**Background**

A national vocational training agency equips the machine workshops of its technical colleges by framework tender. Students load lathes and mills, sort parts and stack small boxes, beside working machines that throw coolant and chips. The agency needs a floor-mounted six-axis handling robot arm. Beginners will crash it, and college technicians will repair it.

**Goals**

- Carry 7 kg, gripper included, centred up to 100 mm ahead of the tool face, and hold it in any pose.
- Reach 964 mm from the first axis to the wrist centre.
- Return to a taught point within ±0.05 mm.
- Turn at 180°/s or more on the first three axes and 300°/s or more on the last three. The first axis covers at least 300°.
- Bring two 4 mm air hoses and an eight-pin M12 lead to the gripper, with no line outside the arm between foot and forearm.
- Hold its pose when power fails, and still know it after six months without power.
- Let a technician change any motor with hand tools and set that axis to zero again without measuring equipment.
- A run into the end of the first axis's travel may spoil only a small part that the college can renew.

**Constraints**

- 400 arms a year.
- Mass of 50 kg at most, for moving between workshops.
- Floor space of 450 by 400 mm, sockets included, plugs not.
- Tool face to ISO 9409-1-50-4-M6, for the colleges' grippers.
- 230 V supply from a separate cabinet that holds the drives.
- Sealing to IP54.
- The maker is an aluminium foundry with a machine shop. Its mill takes work up to about half a metre long. Its larger router cuts aluminium but cannot hold a bearing fit.

---

**What 7 kg asks at full stretch**

The reach fixes the skeleton. I put the shoulder axis 65 mm ahead of the first axis, the elbow 440 mm from the shoulder, and the wrist centre 454 mm along and 68 mm above the elbow: 65 + 440 + √(454² + 68²) = 964 mm. The tool face lies 135 mm beyond the wrist centre, so the load hangs 235 mm from the fifth axis.

The load weighs 7 × 9.81 = 69 N. At J5 it makes 69 × 0.235 = 16.2 N m, and the wrist's own 2.7 kg brings this to 17.6. At J3 the load and the links make about 76 N m, at J2 about 196. All three rest on estimated link masses.

Repeatability decides the gears. ±0.05 mm at the load, 1.2 m from the first axis, is about 9 seconds of arc. A planetary gear with 3 minutes of backlash would let the tool wander by 1.2 m × 0.00087 = 1 mm. All six axes therefore get strain wave reducers with crossed roller output bearings.

With the motors' rated torque, less gear losses of 30 to 45%, the axes compare like this:

- J2: 1000 W at 120:1 gives 265 N m against 196.
- J3: 400 W at 120:1 gives 91 against 76.
- J4: 200 W at 80:1 gives 30 against 17.6, with the wrist bent square.
- J5: 100 W at 100:1 gives 21 against 17.6.
- J6: 100 W at 50:1 gives 9, enough for the load 9 / 69 = 130 mm off its axis.

J1 carries no weight in torque. Its 750 W motor at 100:1 peaks at 430 N m. The stretched arm has roughly 19 kg m² about that axis, so it gains at most 430 / 19 = 23 rad/s². At rest the J1 bearing sees about 196 + 39 kg × 9.81 × 0.065 = 221 N m of tilt and is rated for 580; the tilt when J2 speeds up is higher and still to be checked.

**Forks that double as cable ways**

I could hang each link on one side of the last. Then the J2 bearing alone would take J1's 430 N m as a tilting moment, and the cables would need a hollow J2 reducer with a belt. With a fork, the reducer joins the link to one cheek and a deep groove bearing joins it to the other, at J2 about 198 mm apart, and the same moment becomes two forces of 2.2 kN. The second bearing runs on a hollow stub, and the harness goes through that. At J2 its lining is 86 mm wide, so the motor can drive the reducer directly from inside the arm's foot. J3 and J5 are forked too. Each bearing's inner ring floats against a wave spring, so the two sides of a fork do not fight.

J1 and J4 have no second side, so there the harness must pass through the gear. A motor in line would block it. The J1 motor stands upright in the base, 100 mm behind the axis, and drives a hollow reducer by a 15 mm belt. J4 does the same on a smaller scale. Sleeves keep the cables off the running inputs.

All wires and hoses enter by one plate at the rear. The harness is held on both sides of every joint that it passes, so a twist works a free length and never a terminal. The J6 leads make a loop round the fifth axis. Gripper outlets sit in a well under the forearm.

Every motor has a spring-applied brake and an absolute encoder. One lithium cell feeds the encoders when the cabinet is off: 3.6 Ah / 0.6 mA = 6000 h, or 250 days. It is changed from outside under a screw cap.

**An upper arm longer than the mill**

The links are closed shells with pockets, bearing bosses and inner ribs. At 400 a year I cast them in sand in A356, heat treated to T6: cores make hollows that a steel die could not be drawn from. Walls are about 5 mm on links and 4 mm on the side covers, with 1.3° of draft. Large side openings let tools and hands in, and the cast covers close them.

The upper arm is about 627 mm long, more than the mill takes. I could split it and bolt it, but the joint would fall in a heavily loaded link. Instead the router cuts its faces and wide pockets, and three turned 6061 rings form the precise seats. A mandrel for each axis holds them in line while 0.15 mm of epoxy sets round them. The fits then depend on the lathe and the jig.

Hubs, stubs, adapters and reducer pulleys are turned from 6061. Motor plates are laser-cut steel with slots, in which the motor is drawn back to tighten its belt. The tool flange is stainless, since grippers are changed on it. Reducers, motors, belts, bearings, seals and sockets are bought.

**Assembly, repair and crashes**

I build from the floor up: J1 drive, turret, then the harness up through the sleeve. The upper arm is lowered into its fork, and the J2 drive, 147 mm across its flange, goes in through a 152 mm bore in the far cheek; a hub closes that bore. Elbow, forearm and wrist follow. The leads of J2, J3 and J6, whose motor plugs end up out of reach, part at sockets under the side covers.

For zeroing, a 4 mm gauge pin goes through the near cheek into the moving link on J2, J3 and J5. On J1, J4 and J6 a 5 mm pin lies in two notches across the seam.

A lug on the turret meets a polyurethane-sleeved 12 mm pin on the base at 171° each way. The pin is soft steel and should bend at about 10 kN, before lug or boss gives. It is pressed in and can be renewed.

**Against the brief**

- Payload: met on rated torque at every axis; the tilt on the J6 bearing, about 10 N m, is still to be checked against its rating. J3 and J5 work at 84% of theirs, so a longer gripper has to be lighter.
- Reach: met, 964 mm.
- Repeatability: to be tested, with the bonded seats and the links' deflection in it.
- Speed: to be tested. The limits are set at 200°/s or more on J1 to J3 and 370°/s or more on J4 to J6. The required speeds already ask 3600 rpm of the J2 and J3 motors, 4000 of J4's and 5000 of J5's, above their rated 3000, and the limits ask up to 6170 of J5's. All motors are therefore ordered by their top speed, 4000 to 6200 rpm. Torque falls above 3000, so their curves must first show that J3 and J5 still lift the load.
- First-axis travel: met, 340° against 300°.
- Gripper lines inside: met as far as the outlets under the forearm; from there they run outside past the wrist.
- Holding without power: all six motors have brakes; their grip at full stretch is to be tested. On J1, J3, J4 and J5 the brake acts through the belt, so a broken J3 belt would let the forearm drop. Brakes past the belts would find no room. The manual therefore has the belts of J3, J4 and J5 renewed every three years, or after 6000 hours of running if these come first, and the links beyond propped before anyone works under them or takes off a belt or motor. The risk assessment has yet to show whether that protects students; if not, room must be made for a brake on the J3 input.
- Six months without power: met by calculation on a fresh cell, 250 days against 183. Nights and weekends drain it too, so after 67 days switched off it falls short. The base needs a larger cell, or the manual a new one before each long break.
- Repair and zeroing: to be tested by a technician. The J1 motor and belt come out through the floor opening, so the arm must first be unbolted and laid over; the J2 motor comes out with its reducer, so the upper arm must be held up meanwhile. The upper arm therefore has an M8 thread for a lifting eye in the top of each elbow cheek, drilled through a jig, so that a hand hoist does both, not people. Eyes on the turret would sit barely above the upright arm's centre of mass, about 550 mm up, and let it tip. Laid nearly flat, the arm rests about half its weight on the foot, 0.48 m from J2: 280 N × 0.48 m = 134 N m, less than the 196 at full stretch. The eyes are swivel ones, since the pull turns sideways on the way down; they come in the box and are taken off before the arm runs. The harness passes through the J1 and J4 belts and must be drawn back to change either, which is slow. As J4's belt is due every three years, the technician's trial must include this; if it proves too much, the harness needs plugs in the elbow.
- Crash on the first axis: missed by calculation. At 240°/s the stretched arm brings ½ × 19 × 4.19² = 167 J, which 10 kN takes up in 17 mm; the pin stands only 18 mm high and would fold first. The stop needs more travel or a stronger pin, with lug and boss to match, and then a test that includes what the reducer feels. The other axes have only the controller's limits, no buffers; what breaks if these fail is still to be worked out.
- Mass: missed. The links with their drives come to 14.6 + 10.6 + 17.9 + 5.6 + 5.9 + 2.1 + 0.6 = 57 kg by estimate, against 50. The stout base and the two-sided forks cost the weight. They must lose over 7 kg; if their stiffness does not allow it, the agency has to be asked whether 57 kg, moved by hoist, will do.
- Floor space: met, about 381 by 310 mm with the sockets, against 450 by 400.
- Tool face: met, Ø63 with four M6 on Ø50.
- Supply: met, all motors are 230 V types driven from the cabinet.
- IP54: to be tested. Covers sit on rubber, thin lids on foam, and the tool flange runs in a lip seal. The nose housing meets the wrist metal to metal and still needs a gasket or sealant.

Heavy places in the wrist body, the forearm covers and the upper arm's bosses for the lifting eyes may hide small voids, so the first castings are X-rayed.

**7 kg too many**

The model that follows still has its full 57 kg. Which walls and ribs of the base and the forks can be thinner has to be worked out against their stiffness. The weight holds up the arm's release until it is down or the agency has agreed to it. So does the first axis's stop, until it withstands a crash at full speed.

design.py (build123d, millimetres) builds the pieces and their assembly, and ends with product, the parts list, where each made piece names the folder of its shop programs. Its other words: bodies: what moves as one, the first standing still; joins: how the copies of a body hold; joints: a tree, each at 0 in the pose drawn; couples: gears, screws, belts and cables; cables: drawn only; order: each copy with the way it comes from, and how far; show: about six seconds of the product at work; stands: false if it is held, hung or bolted down; mounted: what a wall, door or bench holds; carries: the load of its use; yearly: how many are made in a year; spec: the ratings, loads, sizes and flows of such a product; drives: what moves each axis; tools: tool points with their payload; tolerances: datums, sizes and fits that matter, by piece. Part 1 of 5:

FILE: design.py
"""Six-axis handling arm, 7 kg payload, 964 mm reach."""

import math
from bisect import bisect
from collections import namedtuple
from functools import cache
from itertools import accumulate

from build123d import *


# ---- Skeleton. Each link is drawn about its own joint: x forward, y across, z up.
DECK = 225  # top of the base
J2_AHEAD, J2_UP = 65, 255  # shoulder axis from the middle of the deck
UPPER_ARM, LEAN = 440, 2.5  # shoulder to elbow, and its forward lean
PITCH = 1.5  # the forearm points up by this much
J4_UP, J4_FACE = 68, 72  # forearm axis above the elbow axis; the elbow's front face
FOREARM = 454  # elbow to wrist centre
FLANGE_FACE = 135  # wrist centre to tool face
SEAM = 1.5  # running gap at the first and fourth axes
J5_X = FOREARM - J4_FACE - SEAM  # wrist centre from the forearm's root
DRAFT = 1.3  # of the sand castings
WALL, COVER_WALL = 5, 4
SCALLOP, TAB = 18, 20  # width of the covers' screw recesses, and how far these and the screw bosses run out
RIB_T, RIBS = 4, 12  # radial ribs under the deck and on the turret's floor
GASKET, GASKET_GAP = 1, 0.8  # rubber sheet between machined faces, and as squeezed
GASKET_INSET = 3.5  # of the side covers' gaskets, from the outline at the parting
FOAM, FOAM_GAP = 3, 2  # the same in foam, under a thin lid

STOCK, CORED = 2, 6  # by which cast bosses stand above their machined faces, and cored holes are smaller than their seats
LEAD = 0.5  # lead-in of seats and spigots
EDGE_BREAK = 0.4  # chamfer round the joint face of each side cover
PLAY, WIDE_PLAY, SLIP = 0.04, 0.2, 0.02  # clearance of a pilot, of a piece that finds its own place, and of a bearing ring
PRESS, PLASTIC_PRESS, DOWEL_PRESS = 0.05, 0.08, 0.02  # interference of steel and of acetal in aluminium, and of a dowel
ZERO_PIN, ZERO_DEPTH, ZERO_BOSS = 4, 6, 13  # a gauge pin sets J2, J3 and J5 to zero, through the near cheek into a blind hole
ZERO_NOTCH, NOTCH_L = 5, 8  # a gauge pin laid into two notches on the far side does so for J1, J4 and J6

# ---- Base. Outlines are corners (across, up, radius), anticlockwise.
BARREL_TOP, BARREL_FOOT = 292, 310
FOOT_H, FOOT_RELIEF = 21, (110, 2)  # it stands on its corners: width and height of the relief between them
FOOT = [(162, 0, 500), (135, 135, 36), (0, 162, 500), (-131, 135, 36), (-160, 0, 500), (-131, -135, 36), (0, -162, 500), (135, -135, 36)]
BOX_REAR, BOX_W, BOX_TOP, BOX_EDGE, BOX_BLEND = -196, 232, 212, 8, 12
RELIEF_X, RELIEF_H, RELIEF_DEPTH = (-132, -104), 14, 6  # in the box's sides, over the rear anchor bolts
# The turret's lug meets the damper at 171 degrees. In a crash the soft steel pin bends, at about 10 kN, before lug or boss give, and is renewed.
STOP_X, DAMPER = -162, (24, 18)  # diameter and height
STOP_PIN, STOP_BOSS, STOP_RIB = (12, 45), (34, 36), (6, 24)  # under the box's roof, a boss and a rib from side to side
ANCHORS, ANCHOR_D = (216, 254), 11  # for M10 bolts
FOOT_PINS, FOOT_PIN = [(126, -102), (126, 102)], (8, 10)  # for the two dowels that put the robot back on its bench
DECK_T, DECK_WEB, DECK_RING, DECK_RIB_H = 12, 6, (142, 158), 30  # under the reducer, and beyond it; the ring that gathers the ribs
FLOOR_OPENING, FLOOR_PLATE, FLOOR_RECESS, FLOOR_LEDGE, FLOOR_PCD = 266, (290, 2), 9.5, 15, 278
PANEL_X, PANEL_Z, PANEL, PANEL_WINDOW, PANEL_FRAME = -190, 115, (184, 154, 6), (160, 130), 9  # connector plate
PANEL_SCREWS = [*((y, z) for y in (-86, 86) for z in (-66, 0, 66)), *((y, z) for y in (-29, 29) for z in (-71, 71))]
BASE_EARTH, EARTH_POST = (-174, 14, 61), (8, 20)  # face of the post behind the window; its thickness and width

# ---- Turret. Its dome is rows of (height, radii at every 20 degrees from the front to the rear).
DOME = [
    (SEAM, (147, 147, 147, 147, 147, 147, 147, 147, 147, 147)),
    (28, (145, 145, 147, 149, 147, 145, 144, 144, 144, 144)),
    (58, (143, 144, 151, 155, 146, 139, 136, 135, 135, 135)),
    (88, (140, 144, 157, 159, 143, 127, 121, 119, 119, 119)),
    (108, (138, 143, 160, 158, 137, 113, 102, 98, 98, 98)),
    (120, (136, 142, 159, 154, 130, 100, 84, 77, 77, 77)),
]
SHOULDER = [(44, 6, 26), (126, 108, 120), (175, 222, 190), (178, 346, 60), (70, 370, 230), (-39, 346, 60), (-45, 240, 300), (-27, 138, 300), (-27, 6, 26)]
SHOULDER_GAP, SHOULDER_JOINT, SHOULDER_OUT = 97.5, 129, 149  # a cheek's inner face, its joint face, the cover's top
SHOULDER_CROWN = 21  # how far in from the rim the cover's flat begins
SHOULDER_SEAM = 113  # lower edge of the covers
SHOULDER_SCREWS = [(-12, 329), (149, 329), (112, 130), (-10, 128)]
SHOULDER_SCALLOP = 40  # length of the upper two recesses, along the edge
FLARE = [(141, 0), (184, SHOULDER_SEAM)]  # cone on which the cheeks grow out of the dome
SADDLE = [(118, 118), (156, 36)]  # floor of the fork, and its sloping front
SCOOP_Y = 138
SCOOPS = [[(64, 20, 2), (180, 20, 2), (180, 147, 2), (99, 147, 3)], [(-60, 20, 2), (-6, 20, 2), (8, 142, 3), (-60, 142, 2)]]
LUG_W, LUG_BLEND, LUG = 26, 6, [(138, -9, 3), (168, -9, 3), (168, 20, 8), (146, 43, 3), (138, 43, 3)]
TURRET_FLOOR, TURRET_HUB, HUB_RUNOUT = (20, 26), (52, 34), 76  # underside and top; radius and top of its boss, and where this runs out
TURRET_RING, TURRET_RIB_TOP = (90, 104), (62, 50)  # the ring that gathers the ribs; their top there and at the wall
HATCH_D, HATCH_LID, HATCH_Z, HATCH_PCD = 90, (118, 2), 119, 104
DOME_CEILING = SADDLE[0][1] - WALL - 1
POCKET_LOW, RIM = 92, 8.5  # where the cheeks' pockets begin; their rim
HUB_SEAT, J2_STUB_SEAT = 116, 108  # from the middle plane
J2_ZERO = (84, 0)  # from the shoulder axis

# ---- Upper arm
FOOT_R, FOOT_HALF = 107, 95  # the round foot between the shoulder cheeks
FOOT_ARC = (170, 390)  # the part of the foot's circle that shows, in degrees from the front
FOOT_REAR, FOOT_FRONT = (40, 100), (86, 250)  # run of its tangents to the first corners, and their radii
ARM_ABOVE_FOOT = [(7, 258, 215), (100, 418, 110), (78, 520, 66), (-78, 520, 78), (-111, 335, 800), (-118, 190, 400)]
ELBOW_GAP, ARM_JOINT, ARM_OUT, ARM_CROWN, ARM_EDGE = 82, 124, 152, 32, 7
ARM_WAIST, ARM_COVER_END = 142, 203  # the sides flare between these heights
ARM_COVER_LINE = [(-160, ARM_COVER_END), (-8, ARM_COVER_END), (122, 278)]  # lower edge of the covers
ARM_SCREWS = [(-61, 484), (74, 468), (27, 318), (5, 229), (-92, 356)]
CROTCH = [(70, 248, 2), (6, 282, 40), (-84, 282, 30), (-170, 190, 2)]
J2_SEAT, J3_SEAT, J3_STUB_SEAT = 93, 91, 91  # from the middle plane
ARM_WINDOW = (-50, 243, 84, 56)  # cable way into the near cheek: middle and size
J3_ZERO = (66, -12)  # from the elbow axis, in the elbow's front wall
EYES, EYE_FACE, EYE_THREAD = [(36, -100), (36, 100)], (513, 22), (8, 13)  # M8 lifting eyes in the tops of the elbow cheeks: places, height and width of their seats
EYE_BOSS = (506, 28, 114)  # under each: height of its middle, diameter, and how far out it reaches
# Both reducers and the J2 bearing sit in turned rings, which a jig holds in line while they are bonded into wide pockets.
RING_WALL, RING_GAP, RING_DEPTH = 1.5, 0.15, (10, 7)  # their wall; the epoxy round them; the pockets at the J2 and J3 reducers

# ---- Elbow. Rows are (x, bottom, top, half width, fullness).
ELBOW = [(-136, -14, 30, 30, 2.2), (-129, -28, 46, 47, 2.4), (-110, -43, 67, 62, 2.5), (-80, -54, 91, 70, 2.5), (-40, -60, 114, 73, 2.4),
         (0, -54, 129, 73, 2.3), (38, -26, 137, 73, 2.15), (J4_FACE, -4, 140, 72, 2)]
HUB_R, HUB_HALF, HUB_EDGE = 86, 80, 5  # barrel about the elbow axis
ELBOW_FRONT_T, ELBOW_PAD, ELBOW_WAY = 10, 69, 44  # front wall; inner face and cored hole of the pad on the J3 output
LID_X, LID_FRAME = -88, 12
LID_OPENING = [(-56, -42, 48), (56, -42, 48), (56, 76, 46), (-56, 76, 46)]
LID_GASKET = [(-67, -50, 58), (67, -50, 58), (67, 84, 58), (-67, 84, 58)]
LID_SCREWS, LID_RECESS = [(y, z) for y in (-58, 58) for z in (-4, 38)], 18
KEY_NOTCH = 11  # in the lid's frame, for the driver to the J4 plate's upper screws
ELBOW_CLIP, ELBOW_EARTH = (-49, 17), (49, 17)  # screws on two tabs in the lid's opening

# ---- Forearm
FORE = [(0, -72, 72, 72, 2), (33, -72, 72, 74, 2.5), (86, -73, 73, 78, 3.4), (156, -76, 76, 80, 4), (236, -77, 77, 80, 4.2), (296, -75, 75, 80, 4.2),
        (346, -68, 68, 80, 4.2), (390, -57, 57, 80, 4.2), (412, -50, 50, 77, 4), (423, -42, 42, 69, 3.6), (427, -33, 33, 60, 3.2)]
WRIST_GAP, FORE_JOINT, FORE_COVER_END, FORE_CROTCH = 42, 56, 41, 260
FORE_SCREWS = [(62, 51), (168, 63), (292, 63), (414, 33), (344, -53), (236, -61), (130, -58), (62, -49)]
FORE_SCALLOP, FORE_SPOT, FORE_SCREW_SEAT = (26, 13), 12, 62  # long recesses along the edges, round ones at the ends
FORE_POCKET = [(48, -46, 8), (105, -60, 150), (245, -66, 900), (350, -55, 300), (422, -38, 24), (422, 38, 24), (350, 55, 300), (245, 66, 900), (105, 60, 150), (48, 46, 8)]
ROOT_WALL, ROOT_HUB, ROOT_RUNOUT = (12.5, 19), (36, 25.5), 64  # its two faces; radius and face of its boss, and where this runs out
FORE_WINDOWS, FORE_BAR = (66, 160, 246, 84), 20  # rear end, front end on the far and near side, height; a bar across the near one
J5_SEAT, J5_STUB_SEAT = 48, 48  # from the middle plane
CROTCH_HOLE, CROTCH_PLUG = 56, (64, 2, 3)  # way for the driver to the J4 screws; its plug's rim, thickness and barb
WELL_FLOOR, WELL_X, WELL_MOUTH = -37, (144, 190), (136, 222)  # a well in the underside keeps a gripper's plugs clear of the upper arm
OUTLET_X, OUTLET_PITCH, OUTLET_PAD = 168, 24, (-28, 22)  # across its floor: air, signals, air; inner face and width of their pad
J5_ZERO = (33, -21)  # from the wrist centre

# ---- Wrist
WRIST_H, WRIST_W, WRIST_CORNER, WRIST_FRONT = 100, 80, 22, 84
WRIST_FRONT_T, WRIST_PAD = 14, 25  # front wall; inner face of the pad on the J5 output
NOSE_PLATE, NOSE_D, NOSE_END, NOSE_BLEND = 9, 68, 117, 5
NOSE_SCREWS = [(y, z) for y in (-28, 28) for z in (-37, 37)]
TOOL_D, TOOL_T, TOOL_RECESS, TOOL_PCD, TOOL_PIN, TOOL_THREAD = 63, 14, (31.5, 7), 50, (6, 8), (6, 9)  # ISO 9409-1-50-4-M6; all holes are blind
SEAL = (35, 52, 7)  # DIN 3760 lip seal on the flange's hub

# ---- Strain wave reducers. The origin is on the flange's input side and z points to the output. Rings of holes are (circle, count, thread).
# All are ordered with the dowel hole, and with the rear threads where these are listed.
# Each dowel is pressed into the driven piece beforehand and slides into the output, so that no press loads the crossed roller.
Reducer = namedtuple("Reducer", "name od flange ring front rear depth out_z out_d out_ring dowel bore in_d in_z in_ring rear_ring grams")
R1 = Reducer("high-torque hollow hat unit 32, 100 to 1, 281 N m mean load, 580 N m tilting moment", 147, 11, (132, 12, 5), 115, 115, 32.5, 25, 97, (72, 12, 5), 5, 36, 54, 39.5, (45, 6, 4), (99, 4, 5), (3200, 920, 240))
R2 = Reducer("high-torque unit 32, 120 to 1, 281 N m mean load", 147, 11, (132, 12, 5), 115, 115, 22.5, 35, 97, (72, 12, 5), 5, 0, 44, 15.5, None, (99, 4, 5), (2100, 850, 250))
R3 = Reducer("high-torque hollow unit 25, 120 to 1, 140 N m mean load", 115, 9, (102, 12, 4), 90, 90, 25.5, 23, 76, (57, 12, 4), 4, 29, 42, 31.5, (35.5, 6, 3), None, (1450, 440, 190))
R4 = Reducer("high-torque hollow hat unit 20, 80 to 1, 61 N m mean load, 187 N m tilting moment", 95, 8, (84, 12, 3), 74, 74, 25.5, 19, 62, (46, 8, 4), 4, 21, 34, 31.5, (27.5, 6, 3), (64, 4, 4), (960, 290, 130))
R5 = Reducer("flat unit 17 with solid input shaft, 100 to 1, 27 N m mean load", 74, 7, (66, 8, 3), 58, 58, 0, 23, 48, (33, 8, 3), 3, 0, 20, 9, (13, 4, 3), None, (260, 135, 75))
R6 = Reducer("high-torque unit 14, 50 to 1, 9 N m mean load", 68, 8, (60, 12, 3), 50, 60, 13, 22, 38, (23, 6, 4), 3, 0, 20, 7, None, (52, 4, 3), (350, 120, 40))
OUTPUT_PROUD, PILOT = 4, 3  # the output stands out of the housing; so much of it enters a pilot
OUTPUT_THREAD, INPUT_THREAD = 1.5, 4.5  # depth of the output's threads in diameters, and of the input's
RACE = {R1: 17, R4: 12}  # width of the crossed roller's outer ring, which is a hat unit's flange; its screws are sunk
J6_PILOT, END_CAP = 11, (26, 4)  # bores in the outputs of J6 and J2, through which the shaft screws go in: the flange's spigot and a rubber cap close them
WAVE_TIP = 9  # end of a wave generator that sits on a motor's shaft
RING_START = {R5: 0}  # these flange screws are turned so that the belt passes between their heads
POST_ANGLES = {R1: (120, 60), R4: (90, 67.5)}  # the rear threads that carry a motor plate, to each side of the belt

# ---- Servo motors. The origin is on the flange face and z points along the shaft. Plugs stand on the +x side.
Motor = namedtuple("Motor", "watts torque frame flange stator brake encoder cap pilot pcd screw shaft reach key plugs grams")
M1000 = Motor(1000, 3.18, 80, 8, 85, 32, 22, 48, 70, 90, 6, 19, 35, (6, 22), (73, 128), (2020, 730, 550, 100))
M750 = Motor(750, 2.39, 80, 8, 72, 32, 22, 48, 70, 90, 6, 19, 35, (6, 22), (60, 115), (1650, 600, 550, 100))
M400 = Motor(400, 1.27, 60, 6, 66, 28, 20, 48, 50, 70, 4, 14, 30, (5, 20), (54, 104), (880, 320, 320, 80))
M200 = Motor(200, 0.64, 60, 6, 49, 28, 20, 48, 50, 70, 4, 14, 30, (5, 20), (37, 87), (600, 200, 320, 80))
M100 = Motor(100, 0.32, 40, 5, 54, 24, 18, 34, 30, 46, 3, 8, 25, (3, 18), (46, 85), (290, 80, 140, 40))
MOTOR_SPIGOT, PLUG = 3, (9, 14, 14)
SHAFT_THREAD = {19: (6, 15), 14: (5, 12), 8: (3, 8)}  # in the end of each shaft, and its depth
Adapter = namedtuple("Adapter", "d t spigot_d spigot_l")
A2, A6 = Adapter(114, 10, 80, 6), Adapter(60, 6, 40, 5)  # between motor and reducer on the direct drives
A5, CAP_HUB = Adapter(72, 3, 40, 4), (44, 5, 28.5)  # the cap that closes the J5 reducer; its hub's diameter, height and bore
ORING_CORD, ORING_GROOVE = 1.5, (2, 1.15)  # ISO 3601 groove, width and depth

# ---- Belt drives, all HTD 5M with equal pulleys. A motor faces its reducer (1) or stands beside it (-1); a pulley reaches over its reducer's input by seat.
Belt = namedtuple("Belt", "teeth length width seat motor reducer facing gap plate heading")
B1 = Belt(40, 400, 15, 5, M750, R1, 1, 7.5, 6, 180)
B3 = Belt(32, 565, 9, 3, M400, R3, -1, 8, 4, -105.8)
B4 = Belt(28, 250, 9, 3, M200, R4, 1, 5.5, 4, -90)
B5 = Belt(20, 425, 9, 3, M100, R5, -1, 3, 3, 180)
BELT_PITCH, BELT_BACK, BELT_LAND, BELT_TOOTH = 5, 1.17, 0.57, [(1.7, 0), (1.45, 0.9), (1.05, 1.6), (0.55, 1.95)]
PULLEY_ROOM, PULLEY_HUB, PULLEY_FLANGE = 2, 8, 1.5
PULLEY_WELL = {B5: (20, 4)}  # sinks the screw heads, where the cover runs close
GROOVE_DEPTH, GROOVE_R, GROOVE_FLARE, TOOTH_R = 2.16, 1.55, 6, 0.45  # HTD 5M: radius of the bottom, angle of the flanks, radius of the tips
J1_PLATE, J4_PLATE = (-36, 140, 106), (-14, 85, 76)  # from, to along the belt; width
J3_PLATE, J3_PADS = (94, 62), [(a * 41, b * 21) for a in (-1, 1) for b in (-1, 1)]
J5_PLATE, J5_PADS = (48, 78), [(a * 17, b * 33) for a in (-1, 1) for b in (-1, 1)]
SLOT = 4  # travel of a motor plate, to tighten the belt
WASHER = {4: (9, 0.8), 5: (15, 1)}  # hardened, captive on the screws in the slots, which are drawn to 3 and 6 N m
POST_FLATS, POST_STUD, POST_THREAD = {4: 8, 5: 10}, 8, 12  # hexagon standoffs under the J1 and J4 plates

# ---- The hollow reducers come with bearings on their inputs. The J5 input has one in the cap, which locates it, and one in the output.
Bearing = namedtuple("Bearing", "d od width z grams")
CAP_BEARING, TIP_BEARING = Bearing(20, 32, 7, -3.5, (9, 7)), Bearing(10, 19, 5, 17, (2.8, 2))  # 6804 and 6800
J5_COLLAR, J5_SHOULDER, J5_FLOOR = 24, (12.5, 1.5), 5.5  # of the input shaft, behind each of them; where the output begins

# ---- Second bearing of each fork, with its hollow stub: bore, outside, width; the link's side face; the stub's flange
Support = namedtuple("Support", "d od width face seat shoulder flange_d flange_t ring way grams")
S2 = Support(100, 125, 13, FOOT_HALF, J2_STUB_SEAT, 107, 138, 5, (124, 8, 5), 92, (170, 140))  # 6820
S3 = Support(70, 90, 10, HUB_HALF, J3_STUB_SEAT, 76, 102, 5, (90, 6, 4), 60, (70, 50))  # 6814
S5 = Support(40, 52, 7, WRIST_W / 2, J5_STUB_SEAT, 44, 64, 4, (55, 4, 3), 32, (19, 14))  # 6808
WAVE_GAP, WAVE_T, WAVE_PRESS = 2, 0.5, 0.1  # room for the wave spring behind each inner ring, its strip, and how far it is drawn into both seats
HUB_D, HUB_T, HUB_SPIGOT, HUB_RING, HUB_BORE, HUB_WEB, HUB_CONE = 176, 10, (152, 5), (164, 12, 5), 56, 9, (144, 114)  # joins the J2 output to the far cheek
Sleeve = namedtuple("Sleeve", "d bore length seat_d seat_l collar_d")  # lines a hollow reducer; its collar is shut in between output and link
SLEEVE1, SLEEVE4 = Sleeve(34, 30, 80, 55, 9, 59), Sleeve(19, 17, 73, 34, 8, 38)  # the slender one is of steel, and is pressed into the forearm
SLEEVE_COLLAR, SLEEVE_BELL = 3, 5
BUSH_D, BUSH_BORE, BUSH_LIP, BUSH_BELL = 23, 16.6, 4, 2.5  # plastic mouth on the steel sleeve's free end
BUSH_SOCKET, BUSH_BEAD, BUSH_GROOVE = (19.1, 6), (18.3, 2), (18.2, 2.5)  # diameter and length of its socket, of its bead, and of the sleeve's groove that this snaps into
GUIDE_D, GUIDE_WALL, GUIDE_BELLS = 90, 2, (3, 1.5)  # plastic liner of the J2 stub, which turns with the arm; radii of its inner and outer mouth
GUIDE_RIM, GUIDE_WAY = (111, 120), 116  # its rim, behind the bearing's outer ring; the arm's bore round its web

# ---- Wiring
Clamp = namedtuple("Clamp", "inside high pitch")
WIDE_CLAMP, MID_CLAMP, SMALL_CLAMP = Clamp(28, 17, 46), Clamp(15.4, 15, 34), Clamp(11.6, 6.4, 30)
CLAMP_T, CLAMP_W, CLAMP_EAR = 0.8, 12, 6
SHOULDER_CLAMP, ARM_CLAMP = (46, 105, 158), (-42, 90, 318)  # x, seat from the middle plane, z
FORE_CLAMP, LOOP_CLAMP = (136, 50, 0), (318, 50, 0)  # beyond the fourth axis, and before the fifth
TURRET_EARTH, ARM_EARTH, FORE_EARTH = (88, 105, 140), (40, 90, 376), (136, 50, 34)
ARM_SOCKETS, FORE_SOCKET = [(ARM_CLAMP[0] + way * 45.5, 90, z) for way, z in ((1, 300), (-1, 310))], (270, 50, 0)  # for the motors of J2 and J3, and of J6, whose own plugs lie out of reach
Connector = namedtuple("Connector", "high nose hand amps grams")  # width and height of the motor lead's way, and its side; the encoder's way is always the small one
SMALL_CONNECTOR, J2_CONNECTOR = Connector(12, (7, 8), -1, 10, (8, 6)), Connector(18, (9.6, 14), 1, 20, (14, 10))
LEAD_SOCKET, LEAD_PLUG, LEAD_NOSE, LEAD_SCREWS = 24, 16, 6, 12  # lengths of socket, plug and noses; pitch of the screws
LEAD_WEB, LEAD_WALL, LEAD_PAD = 5, 1.5, 22  # between the two ways, and beside them; the boss under a socket
CLIP_D, CLIP_LINER, CLIP_ARM = 16, 1.5, 18  # P-clip in the elbow, 0.7 under its eleven lines packed tight: bore, rubber, from the bundle to the screw
TIE_Z, TIE, TIE_HEAD = -33, (4.8, 1.3), (8, 4)  # cable tie round the J6 motor, from its flange; strap and head
J6_LEADS, J5_LOOP = (-8.5, -3.3), 27  # motor and encoder lead of J6: their height under the tie, and the radius of their loop about the fifth axis
TAPE, TAPE_PRESS = 0.8, 0.15  # rubber tape round the harness under a clamp, and by how much it is squeezed
BRACKET, BRACKET_SCREWS, BRACKET_CLAMP = (58, 20, 30, 5), (42, 13.5), 20  # angle under the J1 motor plate; pitch and place of its screws; the clamp's place
POWER_SOCKET_AT, POWER_CUTOUT, POWER_SCREWS, POWER_BODY = (52, -14), (35, 60), (32, 83), (43, 93, 28)  # heavy-duty connector, size 10B
SIGNAL_SOCKET_AT, SIGNAL_CUTOUT, SIGNAL_SCREWS, SIGNAL_BODY = (-48, 38), 28, (26, 26), (34, 34, 18)  # round connector, 26 poles
BATTERY_AT, BATTERY = (0, 42), (50.5, 17.5)  # IEC 17505
HOLDER, HOLDER_THREAD, HOLDER_CAP = (24, 18, 22), (22, 1, 8), (26, 6)  # its tube, bore and height over the plate; its cap's thread and head; the flange is the round connector's
INLETS = [(40, 50), (12, 8), (64, 50)]  # for a gripper, on the connector plate: air, signals, air
PORT_THREAD, PORT_FLATS, PORT_OUT, PORT_IN, PORT_SEAT = 12, 14, 13, 14, 17  # their unions and sockets, M12 x 1: hexagon, length to each side of its face, spot face
EARTH_AT = (12, -44)  # on the connector plate
BOARD_AT, BOARD, BOARD_HOLES, BOARD_LIFT = (-40, -26), (72, 60, 1.6), (64, 52), 10
BOARD_PLUGS = [(u, v) for u in (-14, 14) for v in (-4, -13, -22)]  # one for each encoder
BOARD_TRUNK, BOARD_CELL, BOARD_PLUG_H = (6, 23), (-22, 19), 6  # plugs to the signal socket and the battery; height of all
POWER_D, SMALL_POWER_D, SIGNAL_D, HOSE_D, EARTH_D, WIRE_D = 6, 5, 4.5, 4, 3.5, 2

THREAD_PITCH = {3: 0.5, 4: 0.7, 5: 0.8, 6: 1, 8: 1.25, PORT_THREAD: 1}
CLEARANCE = {3: 3.4, 4: 4.5, 5: 5.5, 6: 6.6}
CAP_HEAD = {3: (5.5, 2.5), 4: (7, 3), 5: (8.5, 4), 6: (10, 5)}  # ISO 4762: head and key
HEX_HEAD = {4: (7, 2.8)}  # ISO 4017: flats and height


# ======== Outlines and lofts

SLOPE = math.tan(math.radians(DRAFT))


def polar(radius, angle):
    return radius * math.cos(math.radians(angle)), radius * math.sin(math.radians(angle))


def side(y):
    """The plane of a side view at y: its axes are x and z."""
    return Plane.XZ.offset(-y)


def outline(corners, inset=0.0, plane=Plane.XY):
    """A closed line of straights and arcs through corners (u, v, radius), moved inward by inset."""
    arcs = []
    for k, (u, v, radius) in enumerate(corners):
        here = Vector(u, v)
        arrive, leave = (here - Vector(corners[k - 1][:2])).normalized(), (Vector(corners[(k + 1) % len(corners)][:2]) - here).normalized()
        turn = math.atan2(arrive.cross(leave).Z, arrive.dot(leave))
        inward = (Vector(-arrive.Y, arrive.X) + Vector(-leave.Y, leave.X)).normalized()
        here += inward * (inset / math.cos(turn / 2))
        radius = max(radius - math.copysign(1, turn) * inset, 2)
        run = radius * math.tan(abs(turn) / 2)
        arcs.append([plane.from_local_coords(p) for p in (here - arrive * run, here + inward * math.copysign(radius / math.cos(turn / 2) - radius, turn), here + leave * run)])
    edges = []
    for arc, following in zip(arcs, arcs[1:] + arcs[:1]):
        edges.append(Edge.make_three_point_arc(*arc))
        if (following[0] - arc[2]).length > 1e-4:
            edges.append(Edge.make_line(arc[2], following[0]))
    return Wire(edges)


def slab(corners, half, inset=0.0):
    """A side outline drawn out to both sides of the parting, with draft."""
    return Solid.make_loft([outline(corners, inset + abs(y) * SLOPE, side(y)) for y in (-half, 0, half)], ruled=True)


def crown(corners, joint, top, reach, wall=0.0):
    """The dome of a side cover, from the joint face to its flat top; with wall, the room under it."""
    rings = [(reach - (reach - wall) * math.cos(t), joint + (top - wall - joint) * math.sin(t)) for t in (math.radians(a) for a in (0, 20, 40, 60, 80))]
    rise = (top - wall - joint) / (rings[-1][1] - joint)
    return Solid.make_loft([outline(corners, inset + (joint + 2 * (y - joint) * rise) * SLOPE, side(joint + (y - joint) * rise)) for inset, y in rings])


def prism(points, plane, start, end):
    """A polygon on a plane, drawn from start to end along its normal."""
    return Solid.extrude(Face(Wire.make_polygon([plane.offset(start).from_local_coords(p) for p in points])), plane.z_dir * (end - start))


def between(x=(-999, 999), y=(-999, 999), z=(-999, 999)):
    return Solid.make_box(x[1] - x[0], y[1] - y[0], z[1] - z[0], Plane((x[0], y[0], z[0])))


def both(shape):
    """A shape and its twin on the other side of the middle plane."""
    return [shape, shape.mirror(Plane.XZ)]


def oval(x, bottom, top, half, fullness):
    """A section across x: an ellipse at fullness 2, nearly square at 6; both sides lean in from the parting."""
    middle, high = (bottom + top) / 2, (top - bottom) / 2
    edges = []
    for wide in (half, -half):
        lean, turns = 1.2 * SLOPE * half, [k * math.pi / 400 for k in range(401)]
        out = [abs(math.sin(t)) ** (2 / fullness) if 0 < k < 400 else 0 for k, t in enumerate(turns)]
        fine = [Vector(x, wide * r, middle + (high - lean * r) * math.copysign(abs(math.cos(t)) ** (2 / fullness), math.cos(t))) for t, r in zip(turns, out)]
        run = [0, *accumulate((b - a).length for a, b in zip(fine, fine[1:]))]
        spots = [(bisect(run, s := run[-1] * k / 12) - 1, s) for k in range(1, 12)]
        points = [fine[0], *(fine[i] + (fine[i + 1] - fine[i]) * ((s - run[i]) / (run[i + 1] - run[i])) for i, s in spots), fine[-1]]
        ways = [Vector(0, way * wide, -lean).normalized() * (run[-1] / 12) for way in (1, -1)]
        edges.append(Edge.make_spline(points, ways, parameters=list(range(13)), scale=False))
    return Wire(edges)


def even(rows, count):
    """Rows at even steps, on curves that pass through the given ones and never overshoot them."""
    steps = [math.hypot(b[0] - a[0], max(abs(v - u) for u, v in zip(a[1:], b[1:]))) for a, b in zip(rows, rows[1:])]
    rates = [[(v - u) / h for u, v in zip(a, b)] for a, b, h in zip(rows, rows[1:], steps)]
    slopes = [rates[0], *([2 * p * q / (p + q) if p * q > 0 else 0 for p, q in zip(a, b)] for a, b in zip(rates, rates[1:])), rates[-1]]
    out = []
    for i in range(count):
        s, k = i * sum(steps) / (count - 1), 0
        while k < len(steps) - 1 and s > steps[k]:
            s, k = s - steps[k], k + 1
        t, h = s / steps[k], steps[k]
        out.append([(1 + 2 * t) * (1 - t) ** 2 * a + t * (1 - t) ** 2 * h * p + t * t * (3 - 2 * t) * b + t * t * (t - 1) * h * q
                    for a, b, p, q in zip(rows[k], rows[k + 1], slopes[k], slopes[k + 1])])
    return out


def body(rows, wall=0.0, count=24):
    """A smooth solid along x through rows; with wall, the room inside it."""
    if wall:
        near = [(rows[max(k - 1, 0)], rows[min(k + 1, len(rows) - 1)]) for k in range(len(rows))]
        rows = [(r[0], *(r[i] + way * wall * math.hypot(1, (b[i] - a[i]) / (b[0] - a[0])) for i, way in ((1, 1), (2, -1), (3, -1))), r[4]) for r, (a, b) in zip(rows, near)]
    return Solid.make_loft([oval(*r) for r in even(rows, count)])


def dome(wall=0.0):
    """The turret's dome; with wall, the room inside it."""
    rings = []
    for k, (z, radii) in enumerate(DOME):
        (z0, below), (z1, above) = DOME[max(k - 1, 0)], DOME[min(k + 1, len(DOME) - 1)]
        half = [Vector(*polar(r - wall * math.hypot(1, (b - a) / (z1 - z0)), 20 * i), z) for i, (r, a, b) in enumerate(zip(radii, below, above))]
        rings.append(Wire([Edge.make_spline([Vector(p.X, way * p.Y, z) for p in half], [(0, way, 0), (0, -way, 0)], parameters=[50 * i for i in range(len(half))], scale=False)
                           for way in (1, -1)]))
    return Solid.make_loft(rings)


def rod(diameter, start, end, frame=Location()):
    """A cylinder along the z axis of a frame."""
    return Solid.make_cylinder(diameter / 2, abs(end - start), Plane(frame).offset(min(start, end)))


def boss(spot, diameter, y0, y1):
    """A cylinder across the link, at a spot of its side view."""
    return rod(diameter, -y0, -y1, SIDE * Pos(*spot))


def radial_ribs(profile):
    """Ribs about the z axis, from points (radius, z)."""
    rib = prism(profile, Plane.XZ, -RIB_T / 2, RIB_T / 2)
    return [place * rib for place in PolarLocations(0, RIBS, start_angle=180 / RIBS).local_locations]


def turned(profile):
    """The half section of a round piece, from points (diameter, z)."""
    return Face(Wire.make_polygon([(d / 2, 0, z) for d, z in profile]))


def circle_of(diameter, count, start=None):
    """Spots on a bolt circle; unless told otherwise they straddle the x axis."""
    return [polar(diameter / 2, (180 / count if start is None else start) + 360 * k / count) for k in range(count)]


def about(centre, spots):
    return [(centre[0] + u, centre[1] + v) for u, v in spots]


def rim_of(shape, way):
    """The outer edge of the flat face that ends a shape in one direction."""
    faces = [face for face in shape.faces() if face.is_planar and face.normal_at().dot(Vector(way)) > 0.9999]
    return max(faces, key=lambda face: face.center().dot(Vector(way))).outer_wire()


def corners_of(width, height):
    return [(a * width / 2, b * height / 2) for a in (-1, 1) for b in (-1, 1)]


# ======== Machined holes. One table for each piece serves its model, its screws and its programs.

SIDE, FRONT, TOP = Location(Plane.XZ), Location(Plane.YZ), Location()
Holes = namedtuple("Holes", "kind points out d depth")
BLIND_EXTRA, POINT = 3, math.tan(math.radians(20))  # pitches drilled beyond a blind thread; slope of a carbide drill's point


def holes(kind, frame, z, way, spots, d, depth):
    """Holes at spots of a frame's level z, open towards way times its z axis.
    drill, ream: through; tap, dowel: blind; thread: tapped through; recess: milled, flat floor; seat: finished to a gauge, with a lead-in."""
    plane = Plane(frame)
    return Holes(kind, [plane.from_local_coords((u, v, z)) for u, v in spots], plane.z_dir * way, d, depth)


def side_holes(kind, y, spots, d, depth):
    """Holes in a side face, open away from the middle plane."""
    return holes(kind, SIDE, -y, -math.copysign(1, y), spots, d, depth)


def mouths(row, lift=0.0):
    return [Location(Plane(p + row.out * lift, z_dir=row.out)) for p in row.points]


def pilot_of(row):
    """Diameter and depth of the drill under a blind thread or a reamed hole."""
    if row.kind == "dowel":
        return round(row.d - 0.2, 1), row.depth + 1.5
    return round(row.d - THREAD_PITCH[row.d], 1), row.depth + BLIND_EXTRA * THREAD_PITCH[row.d]


def cutters(*rows):
    """The room that rows of holes take."""
    solids = []
    for row in rows:
        profile = [(row.d, 0), (row.d, -row.depth), (0, -row.depth)]
        if row.kind in ("tap", "dowel"):
            d, depth = pilot_of(row)
            profile[-1:] = [(d, -row.depth), (d, -depth), (0, -depth - d / 2 * POINT)]
        if row.kind == "seat":
            profile[:1] = [(row.d + 2 * LEAD, 0), (row.d, -LEAD)]
        tool = Solid.revolve(turned([(0, 0), *profile]), 360, Axis.Z)
        solids += [place * tool for place in mouths(row)]
    return solids


def machine(table):
    """Cuts a table of holes into the piece that is being built, one row at a time."""
    for row in table.values():
        add(cutters(row), mode=Mode.SUBTRACT, clean=False)


# ======== Where links, reducers and motors stand


def facing(origin, z_dir, x_dir=(1, 0, 0)):
    return Location(Plane(origin, x_dir, z_dir))


def moved(row, place):
    """A row of holes seen from another frame."""
    plane = Plane(place)
    return row._replace(points=[plane.from_local_coords(p) for p in row.points], out=plane.from_local_coords(row.out) - plane.origin)


BASE_AT, TURRET_AT = Location(), Pos(0, 0, DECK)
ARM_AT = TURRET_AT * Pos(J2_AHEAD, 0, J2_UP) * Rot(0, LEAN, 0)
ELBOW_AT = ARM_AT * Pos(0, 0, UPPER_ARM) * Rot(0, -LEAN - PITCH, 0)
FORE_AT = ELBOW_AT * Pos(J4_FACE + SEAM, 0, J4_UP)
WRIST_AT = FORE_AT * Pos(J5_X, 0, 0)

# Each reducer, seen from the link that holds its housing and from the link on its output
R1_IN_BASE, R1_IN_TURRET = Pos(0, 0, DECK), Location()
R2_IN_ARM = facing((0, J2_SEAT, 0), (0, 1, 0))
R2_IN_TURRET = Pos(J2_AHEAD, 0, J2_UP) * R2_IN_ARM
R3_IN_ELBOW = facing((0, J3_SEAT + R3.flange, 0), (0, -1, 0))
R3_IN_ARM = Pos(0, 0, UPPER_ARM) * R3_IN_ELBOW
R4_IN_ELBOW, R4_IN_FORE = Pos(J4_FACE, 0, J4_UP) * FRONT, Pos(-SEAM, 0, 0) * FRONT
R5_IN_WRIST = facing((0, J5_SEAT + R5.flange, 0), (0, -1, 0))
R5_IN_FORE = Pos(J5_X, 0, 0) * R5_IN_WRIST
R6_IN_WRIST = Pos(WRIST_FRONT - R6.flange, 0, 0) * FRONT
NOSE_IN_WRIST, TOOL_IN_WRIST = Pos(WRIST_FRONT, 0, 0) * FRONT, Pos(FLANGE_FACE, 0, 0) * FRONT
HUB_IN_TURRET = facing((J2_AHEAD, HUB_SEAT, J2_UP), (0, -1, 0))
PANEL_AT = facing((PANEL_X - GASKET_GAP, 0, PANEL_Z), (1, 0, 0), (0, 1, 0))  # on its inner face, z into the base


def centres(belt):
    return (belt.length - belt.teeth * BELT_PITCH) / 2


def pulley_face(belt):
    return belt.width + PULLEY_ROOM


def belt_in_reducer(belt):
    """The middle of a belt on its reducer's axis, with x towards the motor."""
    return Rot(0, 0, belt.heading) * Pos(0, 0, belt.seat - belt.reducer.in_z - pulley_face(belt) / 2)


def motor_in_reducer(belt):
    """The flange face of a belt's motor, with x away from the reducer."""
    along = belt.gap + PULLEY_HUB + PULLEY_FLANGE + pulley_face(belt) / 2
    return belt_in_reducer(belt) * Pos(centres(belt), 0, -belt.facing * along) * Rot(90 - 90 * belt.facing, 0, 0)


def post_spots(reducer):
    """Along and across the belt."""
    return [polar(reducer.rear_ring[0] / 2, way * angle) for angle in POST_ANGLES[reducer] for way in (-1, 1)]


def post_length(belt):
    return -motor_in_reducer(belt).position.Z - belt.plate - belt.reducer.depth


M1_IN_BASE, M4_IN_ELBOW, M5_IN_FORE = R1_IN_BASE * motor_in_reducer(B1), R4_IN_ELBOW * motor_in_reducer(B4), R5_IN_FORE * motor_in_reducer(B5)
M3_IN_ARM = facing((R3_IN_ARM * motor_in_reducer(B3)).position, (0, 1, 0), (-1, 0, 0))
M2_IN_ARM = R2_IN_ARM * Pos(0, 0, -R2.depth - A2.t) * Rot(0, 0, 180)
M6_IN_WRIST = R6_IN_WRIST * Pos(0, 0, -R6.depth - A6.t) * Rot(0, 0, 90)
J2_SPOT, J3_SPOT, J5_SPOT, MIDDLE = (J2_AHEAD, J2_UP), (0, UPPER_ARM), (J5_X, 0), (0, 0)
M3_SPOT, M5_SPOT = (M3_IN_ARM.position.X, M3_IN_ARM.position.Z), (M5_IN_FORE.position.X, M5_IN_FORE.position.Z)
J3_PAD, J5_PAD = M3_IN_ARM.position.Y, M5_IN_FORE.position.Y


def flange_spots(reducer):
    return circle_of(*reducer.ring[:2], RING_START.get(reducer))


def flange_holes(kind, reducer, frame, z, way, depth):
    """Threads for the screws of a reducer's flange."""
    return holes(kind, frame, z, way, flange_spots(reducer), reducer.ring[2], depth)


def output_holes(reducer, frame, wall):
    """In the piece on a reducer's output: the screw holes, and the hole for the dowel."""
    pcd, count, thread = reducer.out_ring
    return {"output screws": holes("drill", frame, reducer.out_z, -1, circle_of(pcd, count), CLEARANCE[thread], wall),
            "dowel": holes("dowel", frame, reducer.out_z, -1, [(pcd / 2, 0)], reducer.dowel - DOWEL_PRESS, reducer.dowel)}


def sleeve_holes(sleeve, reducer, frame, kind="recess"):
    """In the piece on a hollow reducer's output: the room for the sleeve's collar, and the seat of its neck."""
    return {"collar": holes("recess", frame, reducer.out_z, -1, [MIDDLE], sleeve.collar_d, SLEEVE_COLLAR),
            "sleeve": holes(kind, frame, reducer.out_z + SLEEVE_COLLAR, -1, [MIDDLE], sleeve.seat_d, sleeve.seat_l + STOCK - SLEEVE_COLLAR)}


def bearing_holes(support):
    """In a link's near side: the seat of a support bearing, and the bore of its shoulder."""
    return {"shoulder": side_holes("recess", -support.face, [MIDDLE], support.od - support.width / 2, support.width + 6),
            "bearing": side_holes("seat", -support.face, [MIDDLE], support.od + SLIP, support.width + 1)}


def stub_holes(support, spot, wall):
    """In a near cheek: face, pilot and threads for a stub."""
    pcd, count, thread = support.ring
    return {"stub face": side_holes("recess", -support.seat - STOCK, [spot], support.flange_d + 2, STOCK),
            "stub pilot": side_holes("seat", -support.seat, [spot], support.shoulder, wall),
            "stub screws": side_holes("thread", -support.seat, about(spot, circle_of(pcd, count)), thread, wall)}


def clamp_spots(clamp, at, upright=False):
    x, _, z = at
    return [(x, z + s * clamp.pitch / 2) if upright else (x + s * clamp.pitch / 2, z) for s in (-1, 1)]


def clamp_holes(name, clamp, at, inner_face, upright=False):
    """In a near cheek: pads and threads for a cable clamp."""
    spots = clamp_spots(clamp, at, upright)
    return {f"{name} faces": side_holes("recess", -at[1] - STOCK, spots, 18, STOCK), f"{name} screws": side_holes("thread", -at[1], spots, 4, at[1] - inner_face)}


def earth_holes(at, inner_face):
    """In a near cheek: bare pad and thread for an earth terminal."""
    return {"earth face": side_holes("recess", -at[1] - STOCK, [at[::2]], 18, STOCK), "earth screw": side_holes("thread", -at[1], [at[::2]], 4, at[1] - inner_face)}


def socket_holes(name, at, inner_face, upright=False):
    """In a near cheek: pad and threads for the socket of a motor's leads."""
    spots = clamp_spots(Clamp(0, 0, LEAD_SCREWS), at, upright)
    return {f"{name} face": side_holes("recess", -at[1] - STOCK, [at[::2]], LEAD_PAD + 1, STOCK), f"{name} screws": side_holes("thread", -at[1], spots, 3, at[1] - inner_face)}


def wiring_pads(web, clamps, earth, sockets=(), upright=False):
    """In a near cheek: the bosses under its clamps (clamp, place), its earth terminal and its sockets."""
    small = [(spot, at[1]) for clamp, at in clamps for spot in clamp_spots(clamp, at, upright)] + [(earth[::2], earth[1])]
    return [*(boss(spot, 17, -web, -seat - STOCK) for spot, seat in small), *(boss(at[::2], LEAD_PAD, -web, -at[1] - STOCK) for at in sockets)]


def seen_from(link, other, spot):
    """A spot of one link's side view, in that of another link as the robot is drawn."""
    at = (other.inverse() * link * Pos(spot[0], 0, spot[1])).position
    return at.X, at.Z


def zero_guide(spot, inner_face, wall):
    """Through a near cheek, for the gauge pin."""
    return {"zero guide": side_holes("ream", -inner_face - wall, [spot], ZERO_PIN, wall)}


def zero_hole(spot, face, kind="dowel"):
    """In the link that turns in the fork, in line with the guide."""
    return {"zero hole": side_holes(kind, -face, [spot], ZERO_PIN, ZERO_DEPTH)}


def zero_notch(frame, z, way, spot, length=NOTCH_L):
    return {"zero notch": holes("recess", frame, z, way, [spot], ZERO_NOTCH, length)}


# ======== Base


@cache
def base_skin():
    with BuildPart() as skin:
        with BuildSketch(Plane.XY.offset(FOOT_H)):  # rear box
            with Locations((BOX_REAR / 2, 0)):
                RectangleRounded(-BOX_REAR, BOX_W, BOX_EDGE + 6)
        extrude(amount=BOX_TOP - FOOT_H, taper=DRAFT)
        fillet(skin.faces().sort_by(Axis.Z)[-1].edges(), BOX_EDGE)
        with BuildSketch(Plane.XZ):  # barrel
            Polygon((0, FOOT_H), (-BARREL_FOOT / 2, FOOT_H), (-BARREL_TOP / 2, DECK), (0, DECK), align=None)
        revolve(axis=Axis.Z)
        fillet([e for e in skin.edges(Select.NEW) if e.center().Z > FOOT_H + 1], BOX_BLEND)
        add(Solid.make_loft([outline(FOOT, FOOT_H * SLOPE), outline(FOOT, 0, Plane.XY.offset(FOOT_H))], ruled=True))
    return skin.part


def reliefs(grow=0.0, out=BOX_W / 2 + 5):
    """The two notches over the rear anchor bolts; with grow, the wall behind them too."""
    return both(between(x=(RELIEF_X[0] - grow, RELIEF_X[1] + grow), y=(BOX_W / 2 - RELIEF_DEPTH - grow, out), z=(FOOT_H, FOOT_H + RELIEF_H + grow)))


@cache
def base_hollow(past=1.0):
    """The core: barrel and box in one, open at the floor and through the deck."""
    with BuildPart() as room:
        with BuildSketch(Plane.XY.offset(FOOT_H + WALL)):
            with Locations(((BOX_REAR + WALL) / 2, 0)):
                RectangleRounded(-BOX_REAR - WALL, BOX_W - 2 * WALL, BOX_EDGE + 1)
        extrude(amount=BOX_TOP - FOOT_H - 2 * WALL, taper=DRAFT)
        with BuildSketch(Plane.YZ.offset(PANEL_X + PANEL_FRAME)):  # frame behind the connector plate
            with Locations((0, PANEL_Z)):
                RectangleRounded(PANEL[0] + 12, PANEL[1] + 12, 8)
        extrude(amount=-20, mode=Mode.SUBTRACT)
        inner_foot, inner_top, cored, web, low = BARREL_FOOT - 2 * WALL, BARREL_TOP - 2 * WALL, R1.rear - CORED, DECK - DECK_WEB, DECK - DECK_RIB_H
        add([rod(BARREL_TOP + 2, low, DECK), *reliefs(WALL)], mode=Mode.SUBTRACT)  # the barrel runs on over the box's mouth, as a lintel
        revolve(turned([(0, -past), (FLOOR_OPENING, -past), (FLOOR_OPENING, FLOOR_LEDGE), (FLOOR_PLATE[0], FLOOR_LEDGE), (FLOOR_PLATE[0], FOOT_H + 2), (inner_foot - 1, FOOT_H + 7), (inner_top, web - 5),
                        (inner_top - 10, web), (DECK_RING[1] + 10, web), (DECK_RING[1], web - 5), (DECK_RING[1], low), (DECK_RING[0], low), (DECK_RING[0], DECK - DECK_T), (cored, DECK - DECK_T),
                        (cored, DECK + past), (0, DECK + past)]), Axis.Z)
        add(radial_ribs([(DECK_RING[0] / 2 + 2, low), (BARREL_TOP / 2, low), (BARREL_TOP / 2, DECK), (DECK_RING[0] / 2 + 2, DECK)]), mode=Mode.SUBTRACT)
        add([rod(STOP_BOSS[0], BOX_TOP - STOP_BOSS[1], BOX_TOP, Pos(STOP_X, 0)), between(x=(STOP_X - STOP_RIB[0] / 2, STOP_X + STOP_RIB[0] / 2), z=(BOX_TOP - WALL - STOP_RIB[1], BOX_TOP))], mode=Mode.SUBTRACT)
        with BuildSketch(Plane.YZ.offset(BASE_EARTH[0] - STOCK)):  # post for the earth terminal
            with Locations((BASE_EARTH[1], (BASE_EARTH[2] + FOOT_H) / 2)):
                SlotCenterToCenter(BASE_EARTH[2] - FOOT_H, EARTH_POST[1], rotation=90)
        extrude(amount=STOCK + EARTH_POST[0], mode=Mode.SUBTRACT)
    return room.part

BASE_HOLES = {
    "reducer": holes("seat", R1_IN_BASE, 0, 1, [MIDDLE], R1.rear + PLAY, DECK_T + 1),
    "reducer screws": flange_holes("thread", R1, R1_IN_BASE, 0, 1, DECK_T + 1),
    "floor recess": holes("recess", TOP, 0, -1, [MIDDLE], FLOOR_PLATE[0] + 2, FLOOR_RECESS),
    "floor screws": holes("thread", TOP, FLOOR_RECESS, -1, circle_of(FLOOR_PCD, 6), 4, FLOOR_LEDGE - FLOOR_RECESS),
    "anchors": holes("drill", TOP, 0, -1, corners_of(*ANCHORS), ANCHOR_D, FOOT_H),
    "foot pins": holes("dowel", TOP, 0, -1, FOOT_PINS, *FOOT_PIN),
    "panel screws": holes("thread", FRONT, PANEL_X, -1, about((0, PANEL_Z), PANEL_SCREWS), 4, PANEL_FRAME + 0.5),
    "stop face": holes("recess", TOP, BOX_TOP + BOX_BLEND / 2, 1, [(STOP_X, 0)], DAMPER[0] + 2, BOX_BLEND / 2),
    "stop pin": holes("dowel", TOP, BOX_TOP, 1, [(STOP_X, 0)], STOP_PIN[0] - DOWEL_PRESS, STOP_PIN[1] - DAMPER[1]),
    "earth face": holes("recess", FRONT, BASE_EARTH[0] - STOCK, -1, [BASE_EARTH[1:]], EARTH_POST[1] + 1, STOCK),
    "earth screw": holes("thread", FRONT, BASE_EARTH[0], -1, [BASE_EARTH[1:]], 4, EARTH_POST[0]),
    **zero_notch(TOP, DECK, 1, (0, BARREL_TOP / 2 + LEAD)),
}
PANEL_RECESS, PANEL_CORNER = (PANEL[0] + 4, PANEL[1] + 4), 12


def make_base():
    with BuildPart() as base:
        add(base_skin())
        add([base_hollow(), *reliefs()], mode=Mode.SUBTRACT)
        with BuildSketch():
            for turn in (0, 90):
                Rectangle(2 * BARREL_FOOT, FOOT_RELIEF[0], rotation=turn)
        extrude(amount=FOOT_RELIEF[1], mode=Mode.SUBTRACT)
        for size, depth in ((PANEL_RECESS, -20), (PANEL_WINDOW, PANEL_FRAME + 1)):
            with BuildSketch(Plane.YZ.offset(PANEL_X)):
                with Locations((0, PANEL_Z)):
                    RectangleRounded(*size, PANEL_CORNER)
            extrude(amount=depth, mode=Mode.SUBTRACT)
        machine(BASE_HOLES)
    return base.part


# ======== Turret and its covers


def ties(corners, screws):
    """A frame at each screw of a side view, whose x axis points to the nearest part of the outline."""
    beyond = outline(corners, -12)
    ways = [beyond.closest_points(Vector(screw))[0] - Vector(screw) for screw in screws]
    return [Pos(*screw) * Rot(0, 0, round(math.degrees(math.atan2(way.Y, way.X)))) for screw, way in zip(screws, ways)]


def tabs(corners, screws, d, long=0):
    """Round at each screw, and drawn out from there through the outline; with long, widened along it by so much."""
    with BuildSketch() as slots:
        with Locations(*(tie * Pos(TAB / 2, 0) for tie in ties(corners, screws))):
            if long:
                RectangleRounded(TAB + d, d + long, d / 2)
            else:
                SlotCenterToCenter(TAB, d)
    return slots.sketch


def opening(corners, inset, screws=(), boss_d=0, below=None):
    """The mouth of a cheek's pocket in the side view: its outline set in, less what lies below a line and the screw bosses."""
    with BuildSketch() as mouth:
        add(Face(outline(corners, inset)))
        if below:
            Polygon(*below, (below[-1][0], -300), (below[0][0], -300), align=None, mode=Mode.SUBTRACT)
        if screws:
            add(tabs(corners, screws, boss_d), mode=Mode.SUBTRACT)
    return mouth.sketch.faces().sort_by(SortBy.AREA)[-1]


def drawn(face, y0, y1):
    """A face of the side view, drawn across from y0 to y1."""
    return Solid.extrude(side(y0) * face, (0, y1 - y0, 0))


def level(z):
    return [(-200, z), (250, z)]


def raised(line, by):
    return [(x, z + by) for x, z in line]


def above(line, joint, lean=4.0):
    """All beyond a joint face that lies above a line; its lower wall leans in, for draft."""
    return Solid.make_loft([Wire.make_polygon([(x, y, z) for x, z in (*raised(line, (y - joint) * math.tan(math.radians(lean))), (line[-1][0], 700), (line[0][0], 700))])
                            for y in (joint - 5, joint + 50)], ruled=True)


def cones(spots, diameter, y0, y1):
    """Bosses in a cover, which grow from its joint face at y0 into its dome."""
    return [Solid.make_cone(diameter / 2, diameter / 2 + 2 * SLOPE * (y1 - y0), y1 - y0, Plane((x, y0, z), z_dir=(0, 1, 0))) for x, z in spots]


def under_scallops(corners, screws, y0, y1, long=0):
    """The same under the open recesses along a cover's edge."""
    rings = [[side(y) * face.outer_wire() for screw in screws for face in tabs(corners, [screw], SCALLOP + 2 * COVER_WALL + 4 * SLOPE * (y - y0), long).faces()] for y in (y0, y1)]
    return [Solid.make_loft(pair, ruled=True) for pair in zip(*rings)]


def scoops(grow=0.0):
    """The two notches at the foot of each shoulder cheek."""
    return [Solid.make_loft([outline(corners, -grow - 3 * SLOPE * rise, side(SCOOP_Y - grow + rise)) for rise in (0, 20)], ruled=True) for corners in SCOOPS]


def shoulder_gap(wall=0.0):
    (x0, z0), (x1, z1) = SADDLE
    return slab([(-150, z0, 2), (x0, z0, 14), (x1, z1, 2), (200, z1, 2), (200, 390, 2), (-150, 390, 2)], SHOULDER_GAP + wall, -wall)


def stop_lug():
    """Its flanks blend into the dome; below, it is relieved for the base's barrel and that one's blend with the box."""
    root, flank = DOME[0][1][0] - 1.5, LUG_W / 2
    with BuildPart() as lug:
        add(slab(LUG, flank + LUG_BLEND))
        add(both(Solid.extrude(Face(outline([(root, flank, LUG_BLEND), (200, flank, 2), (200, 40, 2), (root, 40, 2)], plane=Plane.XY.offset(-10))), (-4, 0, 60))), mode=Mode.SUBTRACT)
        add(Solid.make_cone(BARREL_TOP / 2 + BOX_BLEND, BARREL_TOP / 2 + 1.5 * SEAM, 20, Plane.XY.offset(SEAM - 20)), mode=Mode.SUBTRACT)
    return lug.part.solids().sort_by(SortBy.VOLUME)[-1]


@cache
def turret_skin():
    """Dome and both cheeks up to their joint faces, with the fork still full."""
    with BuildPart() as skin:
        add(crown(SHOULDER, SHOULDER_JOINT, SHOULDER_OUT, SHOULDER_CROWN))
        split(bisect_by=Plane.XY.offset(SHOULDER_SEAM), keep=Keep.BOTTOM)
        add(scoops(), mode=Mode.SUBTRACT)
        mirror(about=Plane.XZ)
        add(slab(SHOULDER, SHOULDER_JOINT))
        with BuildSketch(Plane.XZ):
            Polygon(*FLARE, (250, SHOULDER_SEAM), (250, 0), align=None)
        revolve(axis=Axis.Z, mode=Mode.SUBTRACT)
        add(dome())
        add(both(between(y=(SHOULDER_JOINT, 200), z=(SHOULDER_SEAM, 400))), mode=Mode.SUBTRACT)
        add(stop_lug())
    return skin.part


def turret_skirt(past=1.0):
    """The core under the turret's floor, round the reducer."""
    wide = 2 * (DOME[0][1][0] - WALL - 1)
    return Solid.revolve(turned([(0, SEAM - past), (wide, SEAM - past), (wide - 2, TURRET_FLOOR[0] - 4), (wide - 10, TURRET_FLOOR[0]), (0, TURRET_FLOOR[0])]), 360, Axis.Z)


def shoulder_mouth():
    return opening(SHOULDER, RIM, SHOULDER_SCREWS, 20, level(SHOULDER_SEAM + WALL + 2))


def flare_relief(web):
    """Cored out between the notches, where the far cheek grows out of the dome, so that the wall stays even."""
    wall, low, high = WALL + 1, TURRET_FLOOR[1], SHOULDER_SEAM - WALL
    with BuildPart() as room:
        add(crown(SHOULDER, SHOULDER_JOINT, SHOULDER_OUT, SHOULDER_CROWN, wall))
        add(drawn(Face(outline(SHOULDER, wall + SHOULDER_JOINT * SLOPE)), web, SHOULDER_JOINT))
        add([Solid.extrude(Face(outline(corners, -wall, side(web))), (0, SHOULDER_OUT - web, 0)) for corners in SCOOPS], mode=Mode.SUBTRACT)
        revolve(turned([(0, 0), *((2 * (r - wall), z) for r, z in FLARE), (0, SHOULDER_SEAM)]), Axis.Z, mode=Mode.INTERSECT)
        add(between(z=(low, high)), mode=Mode.INTERSECT)
    return room.part


@cache
def turret_hollow(past=1.0):
    """The core: the dome's room, its hatch, and a pocket in each cheek that opens into it."""
    web, (hub_r, hub_top) = SHOULDER_GAP + WALL + 0.5, TURRET_HUB
    with BuildPart() as room:
        add(dome(WALL + 0.5))
        split(bisect_by=Plane.XY.offset(TURRET_FLOOR[1]), keep=Keep.TOP)
        add([between(z=(DOME_CEILING, 200)), *both(between(y=(SHOULDER_JOINT - WALL, 200), z=(SHOULDER_SEAM - WALL, 200)))], mode=Mode.SUBTRACT)
        add(shoulder_gap(WALL + 0.5), mode=Mode.SUBTRACT)
        revolve(turned([(0, TURRET_FLOOR[1]), (2 * HUB_RUNOUT, TURRET_FLOOR[1]), (2 * hub_r, hub_top + STOCK), (0, hub_top + STOCK)]), Axis.Z, mode=Mode.SUBTRACT)
        revolve(turned([(TURRET_RING[0], TURRET_FLOOR[0]), (TURRET_RING[1], TURRET_FLOOR[0]), (TURRET_RING[1], TURRET_RIB_TOP[0]), (TURRET_RING[0], TURRET_RIB_TOP[0])]), Axis.Z, mode=Mode.SUBTRACT)
        add(both(drawn(shoulder_mouth(), web, SHOULDER_JOINT + past)))
        add(both(between(x=(6, 86), y=(web, SHOULDER_JOINT - WALL), z=(POCKET_LOW, SHOULDER_SEAM + 20))))  # cable way under the rim
        for x, out in (((10, 74), SHOULDER_OUT), ((-14, 10), SCOOP_Y)):  # and the room between and behind the notches
            add(both(between(x=x, y=(web, out - WALL - 1), z=(POCKET_LOW - 16, SHOULDER_SEAM - WALL))))
        add(both(flare_relief(web)))
        add([boss(J2_SPOT, HUB_D + 3, web, HUB_SEAT + STOCK), boss(J2_SPOT, S2.flange_d + 1, -web, -S2.seat - STOCK)], mode=Mode.SUBTRACT)
        add(wiring_pads(web, [(WIDE_CLAMP, SHOULDER_CLAMP)], TURRET_EARTH), mode=Mode.SUBTRACT)
        add(radial_ribs([(hub_r - 3, TURRET_FLOOR[0]), (BARREL_FOOT / 2, TURRET_FLOOR[0]), (BARREL_FOOT / 2, TURRET_RIB_TOP[1]), (hub_r - 3, TURRET_RIB_TOP[0] - 1)]), mode=Mode.SUBTRACT)
        add([boss(J2_SPOT, HUB_SPIGOT[0] - CORED, SHOULDER_GAP - 1, SHOULDER_JOINT), boss(J2_SPOT, S2.shoulder - CORED, 1 - SHOULDER_GAP, -SHOULDER_JOINT)])
        add([rod(HATCH_D, HATCH_Z - 20, HATCH_Z + 5), rod(SLEEVE1.seat_d - CORED, TURRET_FLOOR[0] - past, hub_top + 2 * STOCK)])
    return room.part


def hatch_pad():
    """Ring on the saddle for the lid."""
    return rod(HATCH_LID[0] + 1, SADDLE[0][1] - 2, HATCH_Z).cut(rod(HATCH_D, 0, 200))
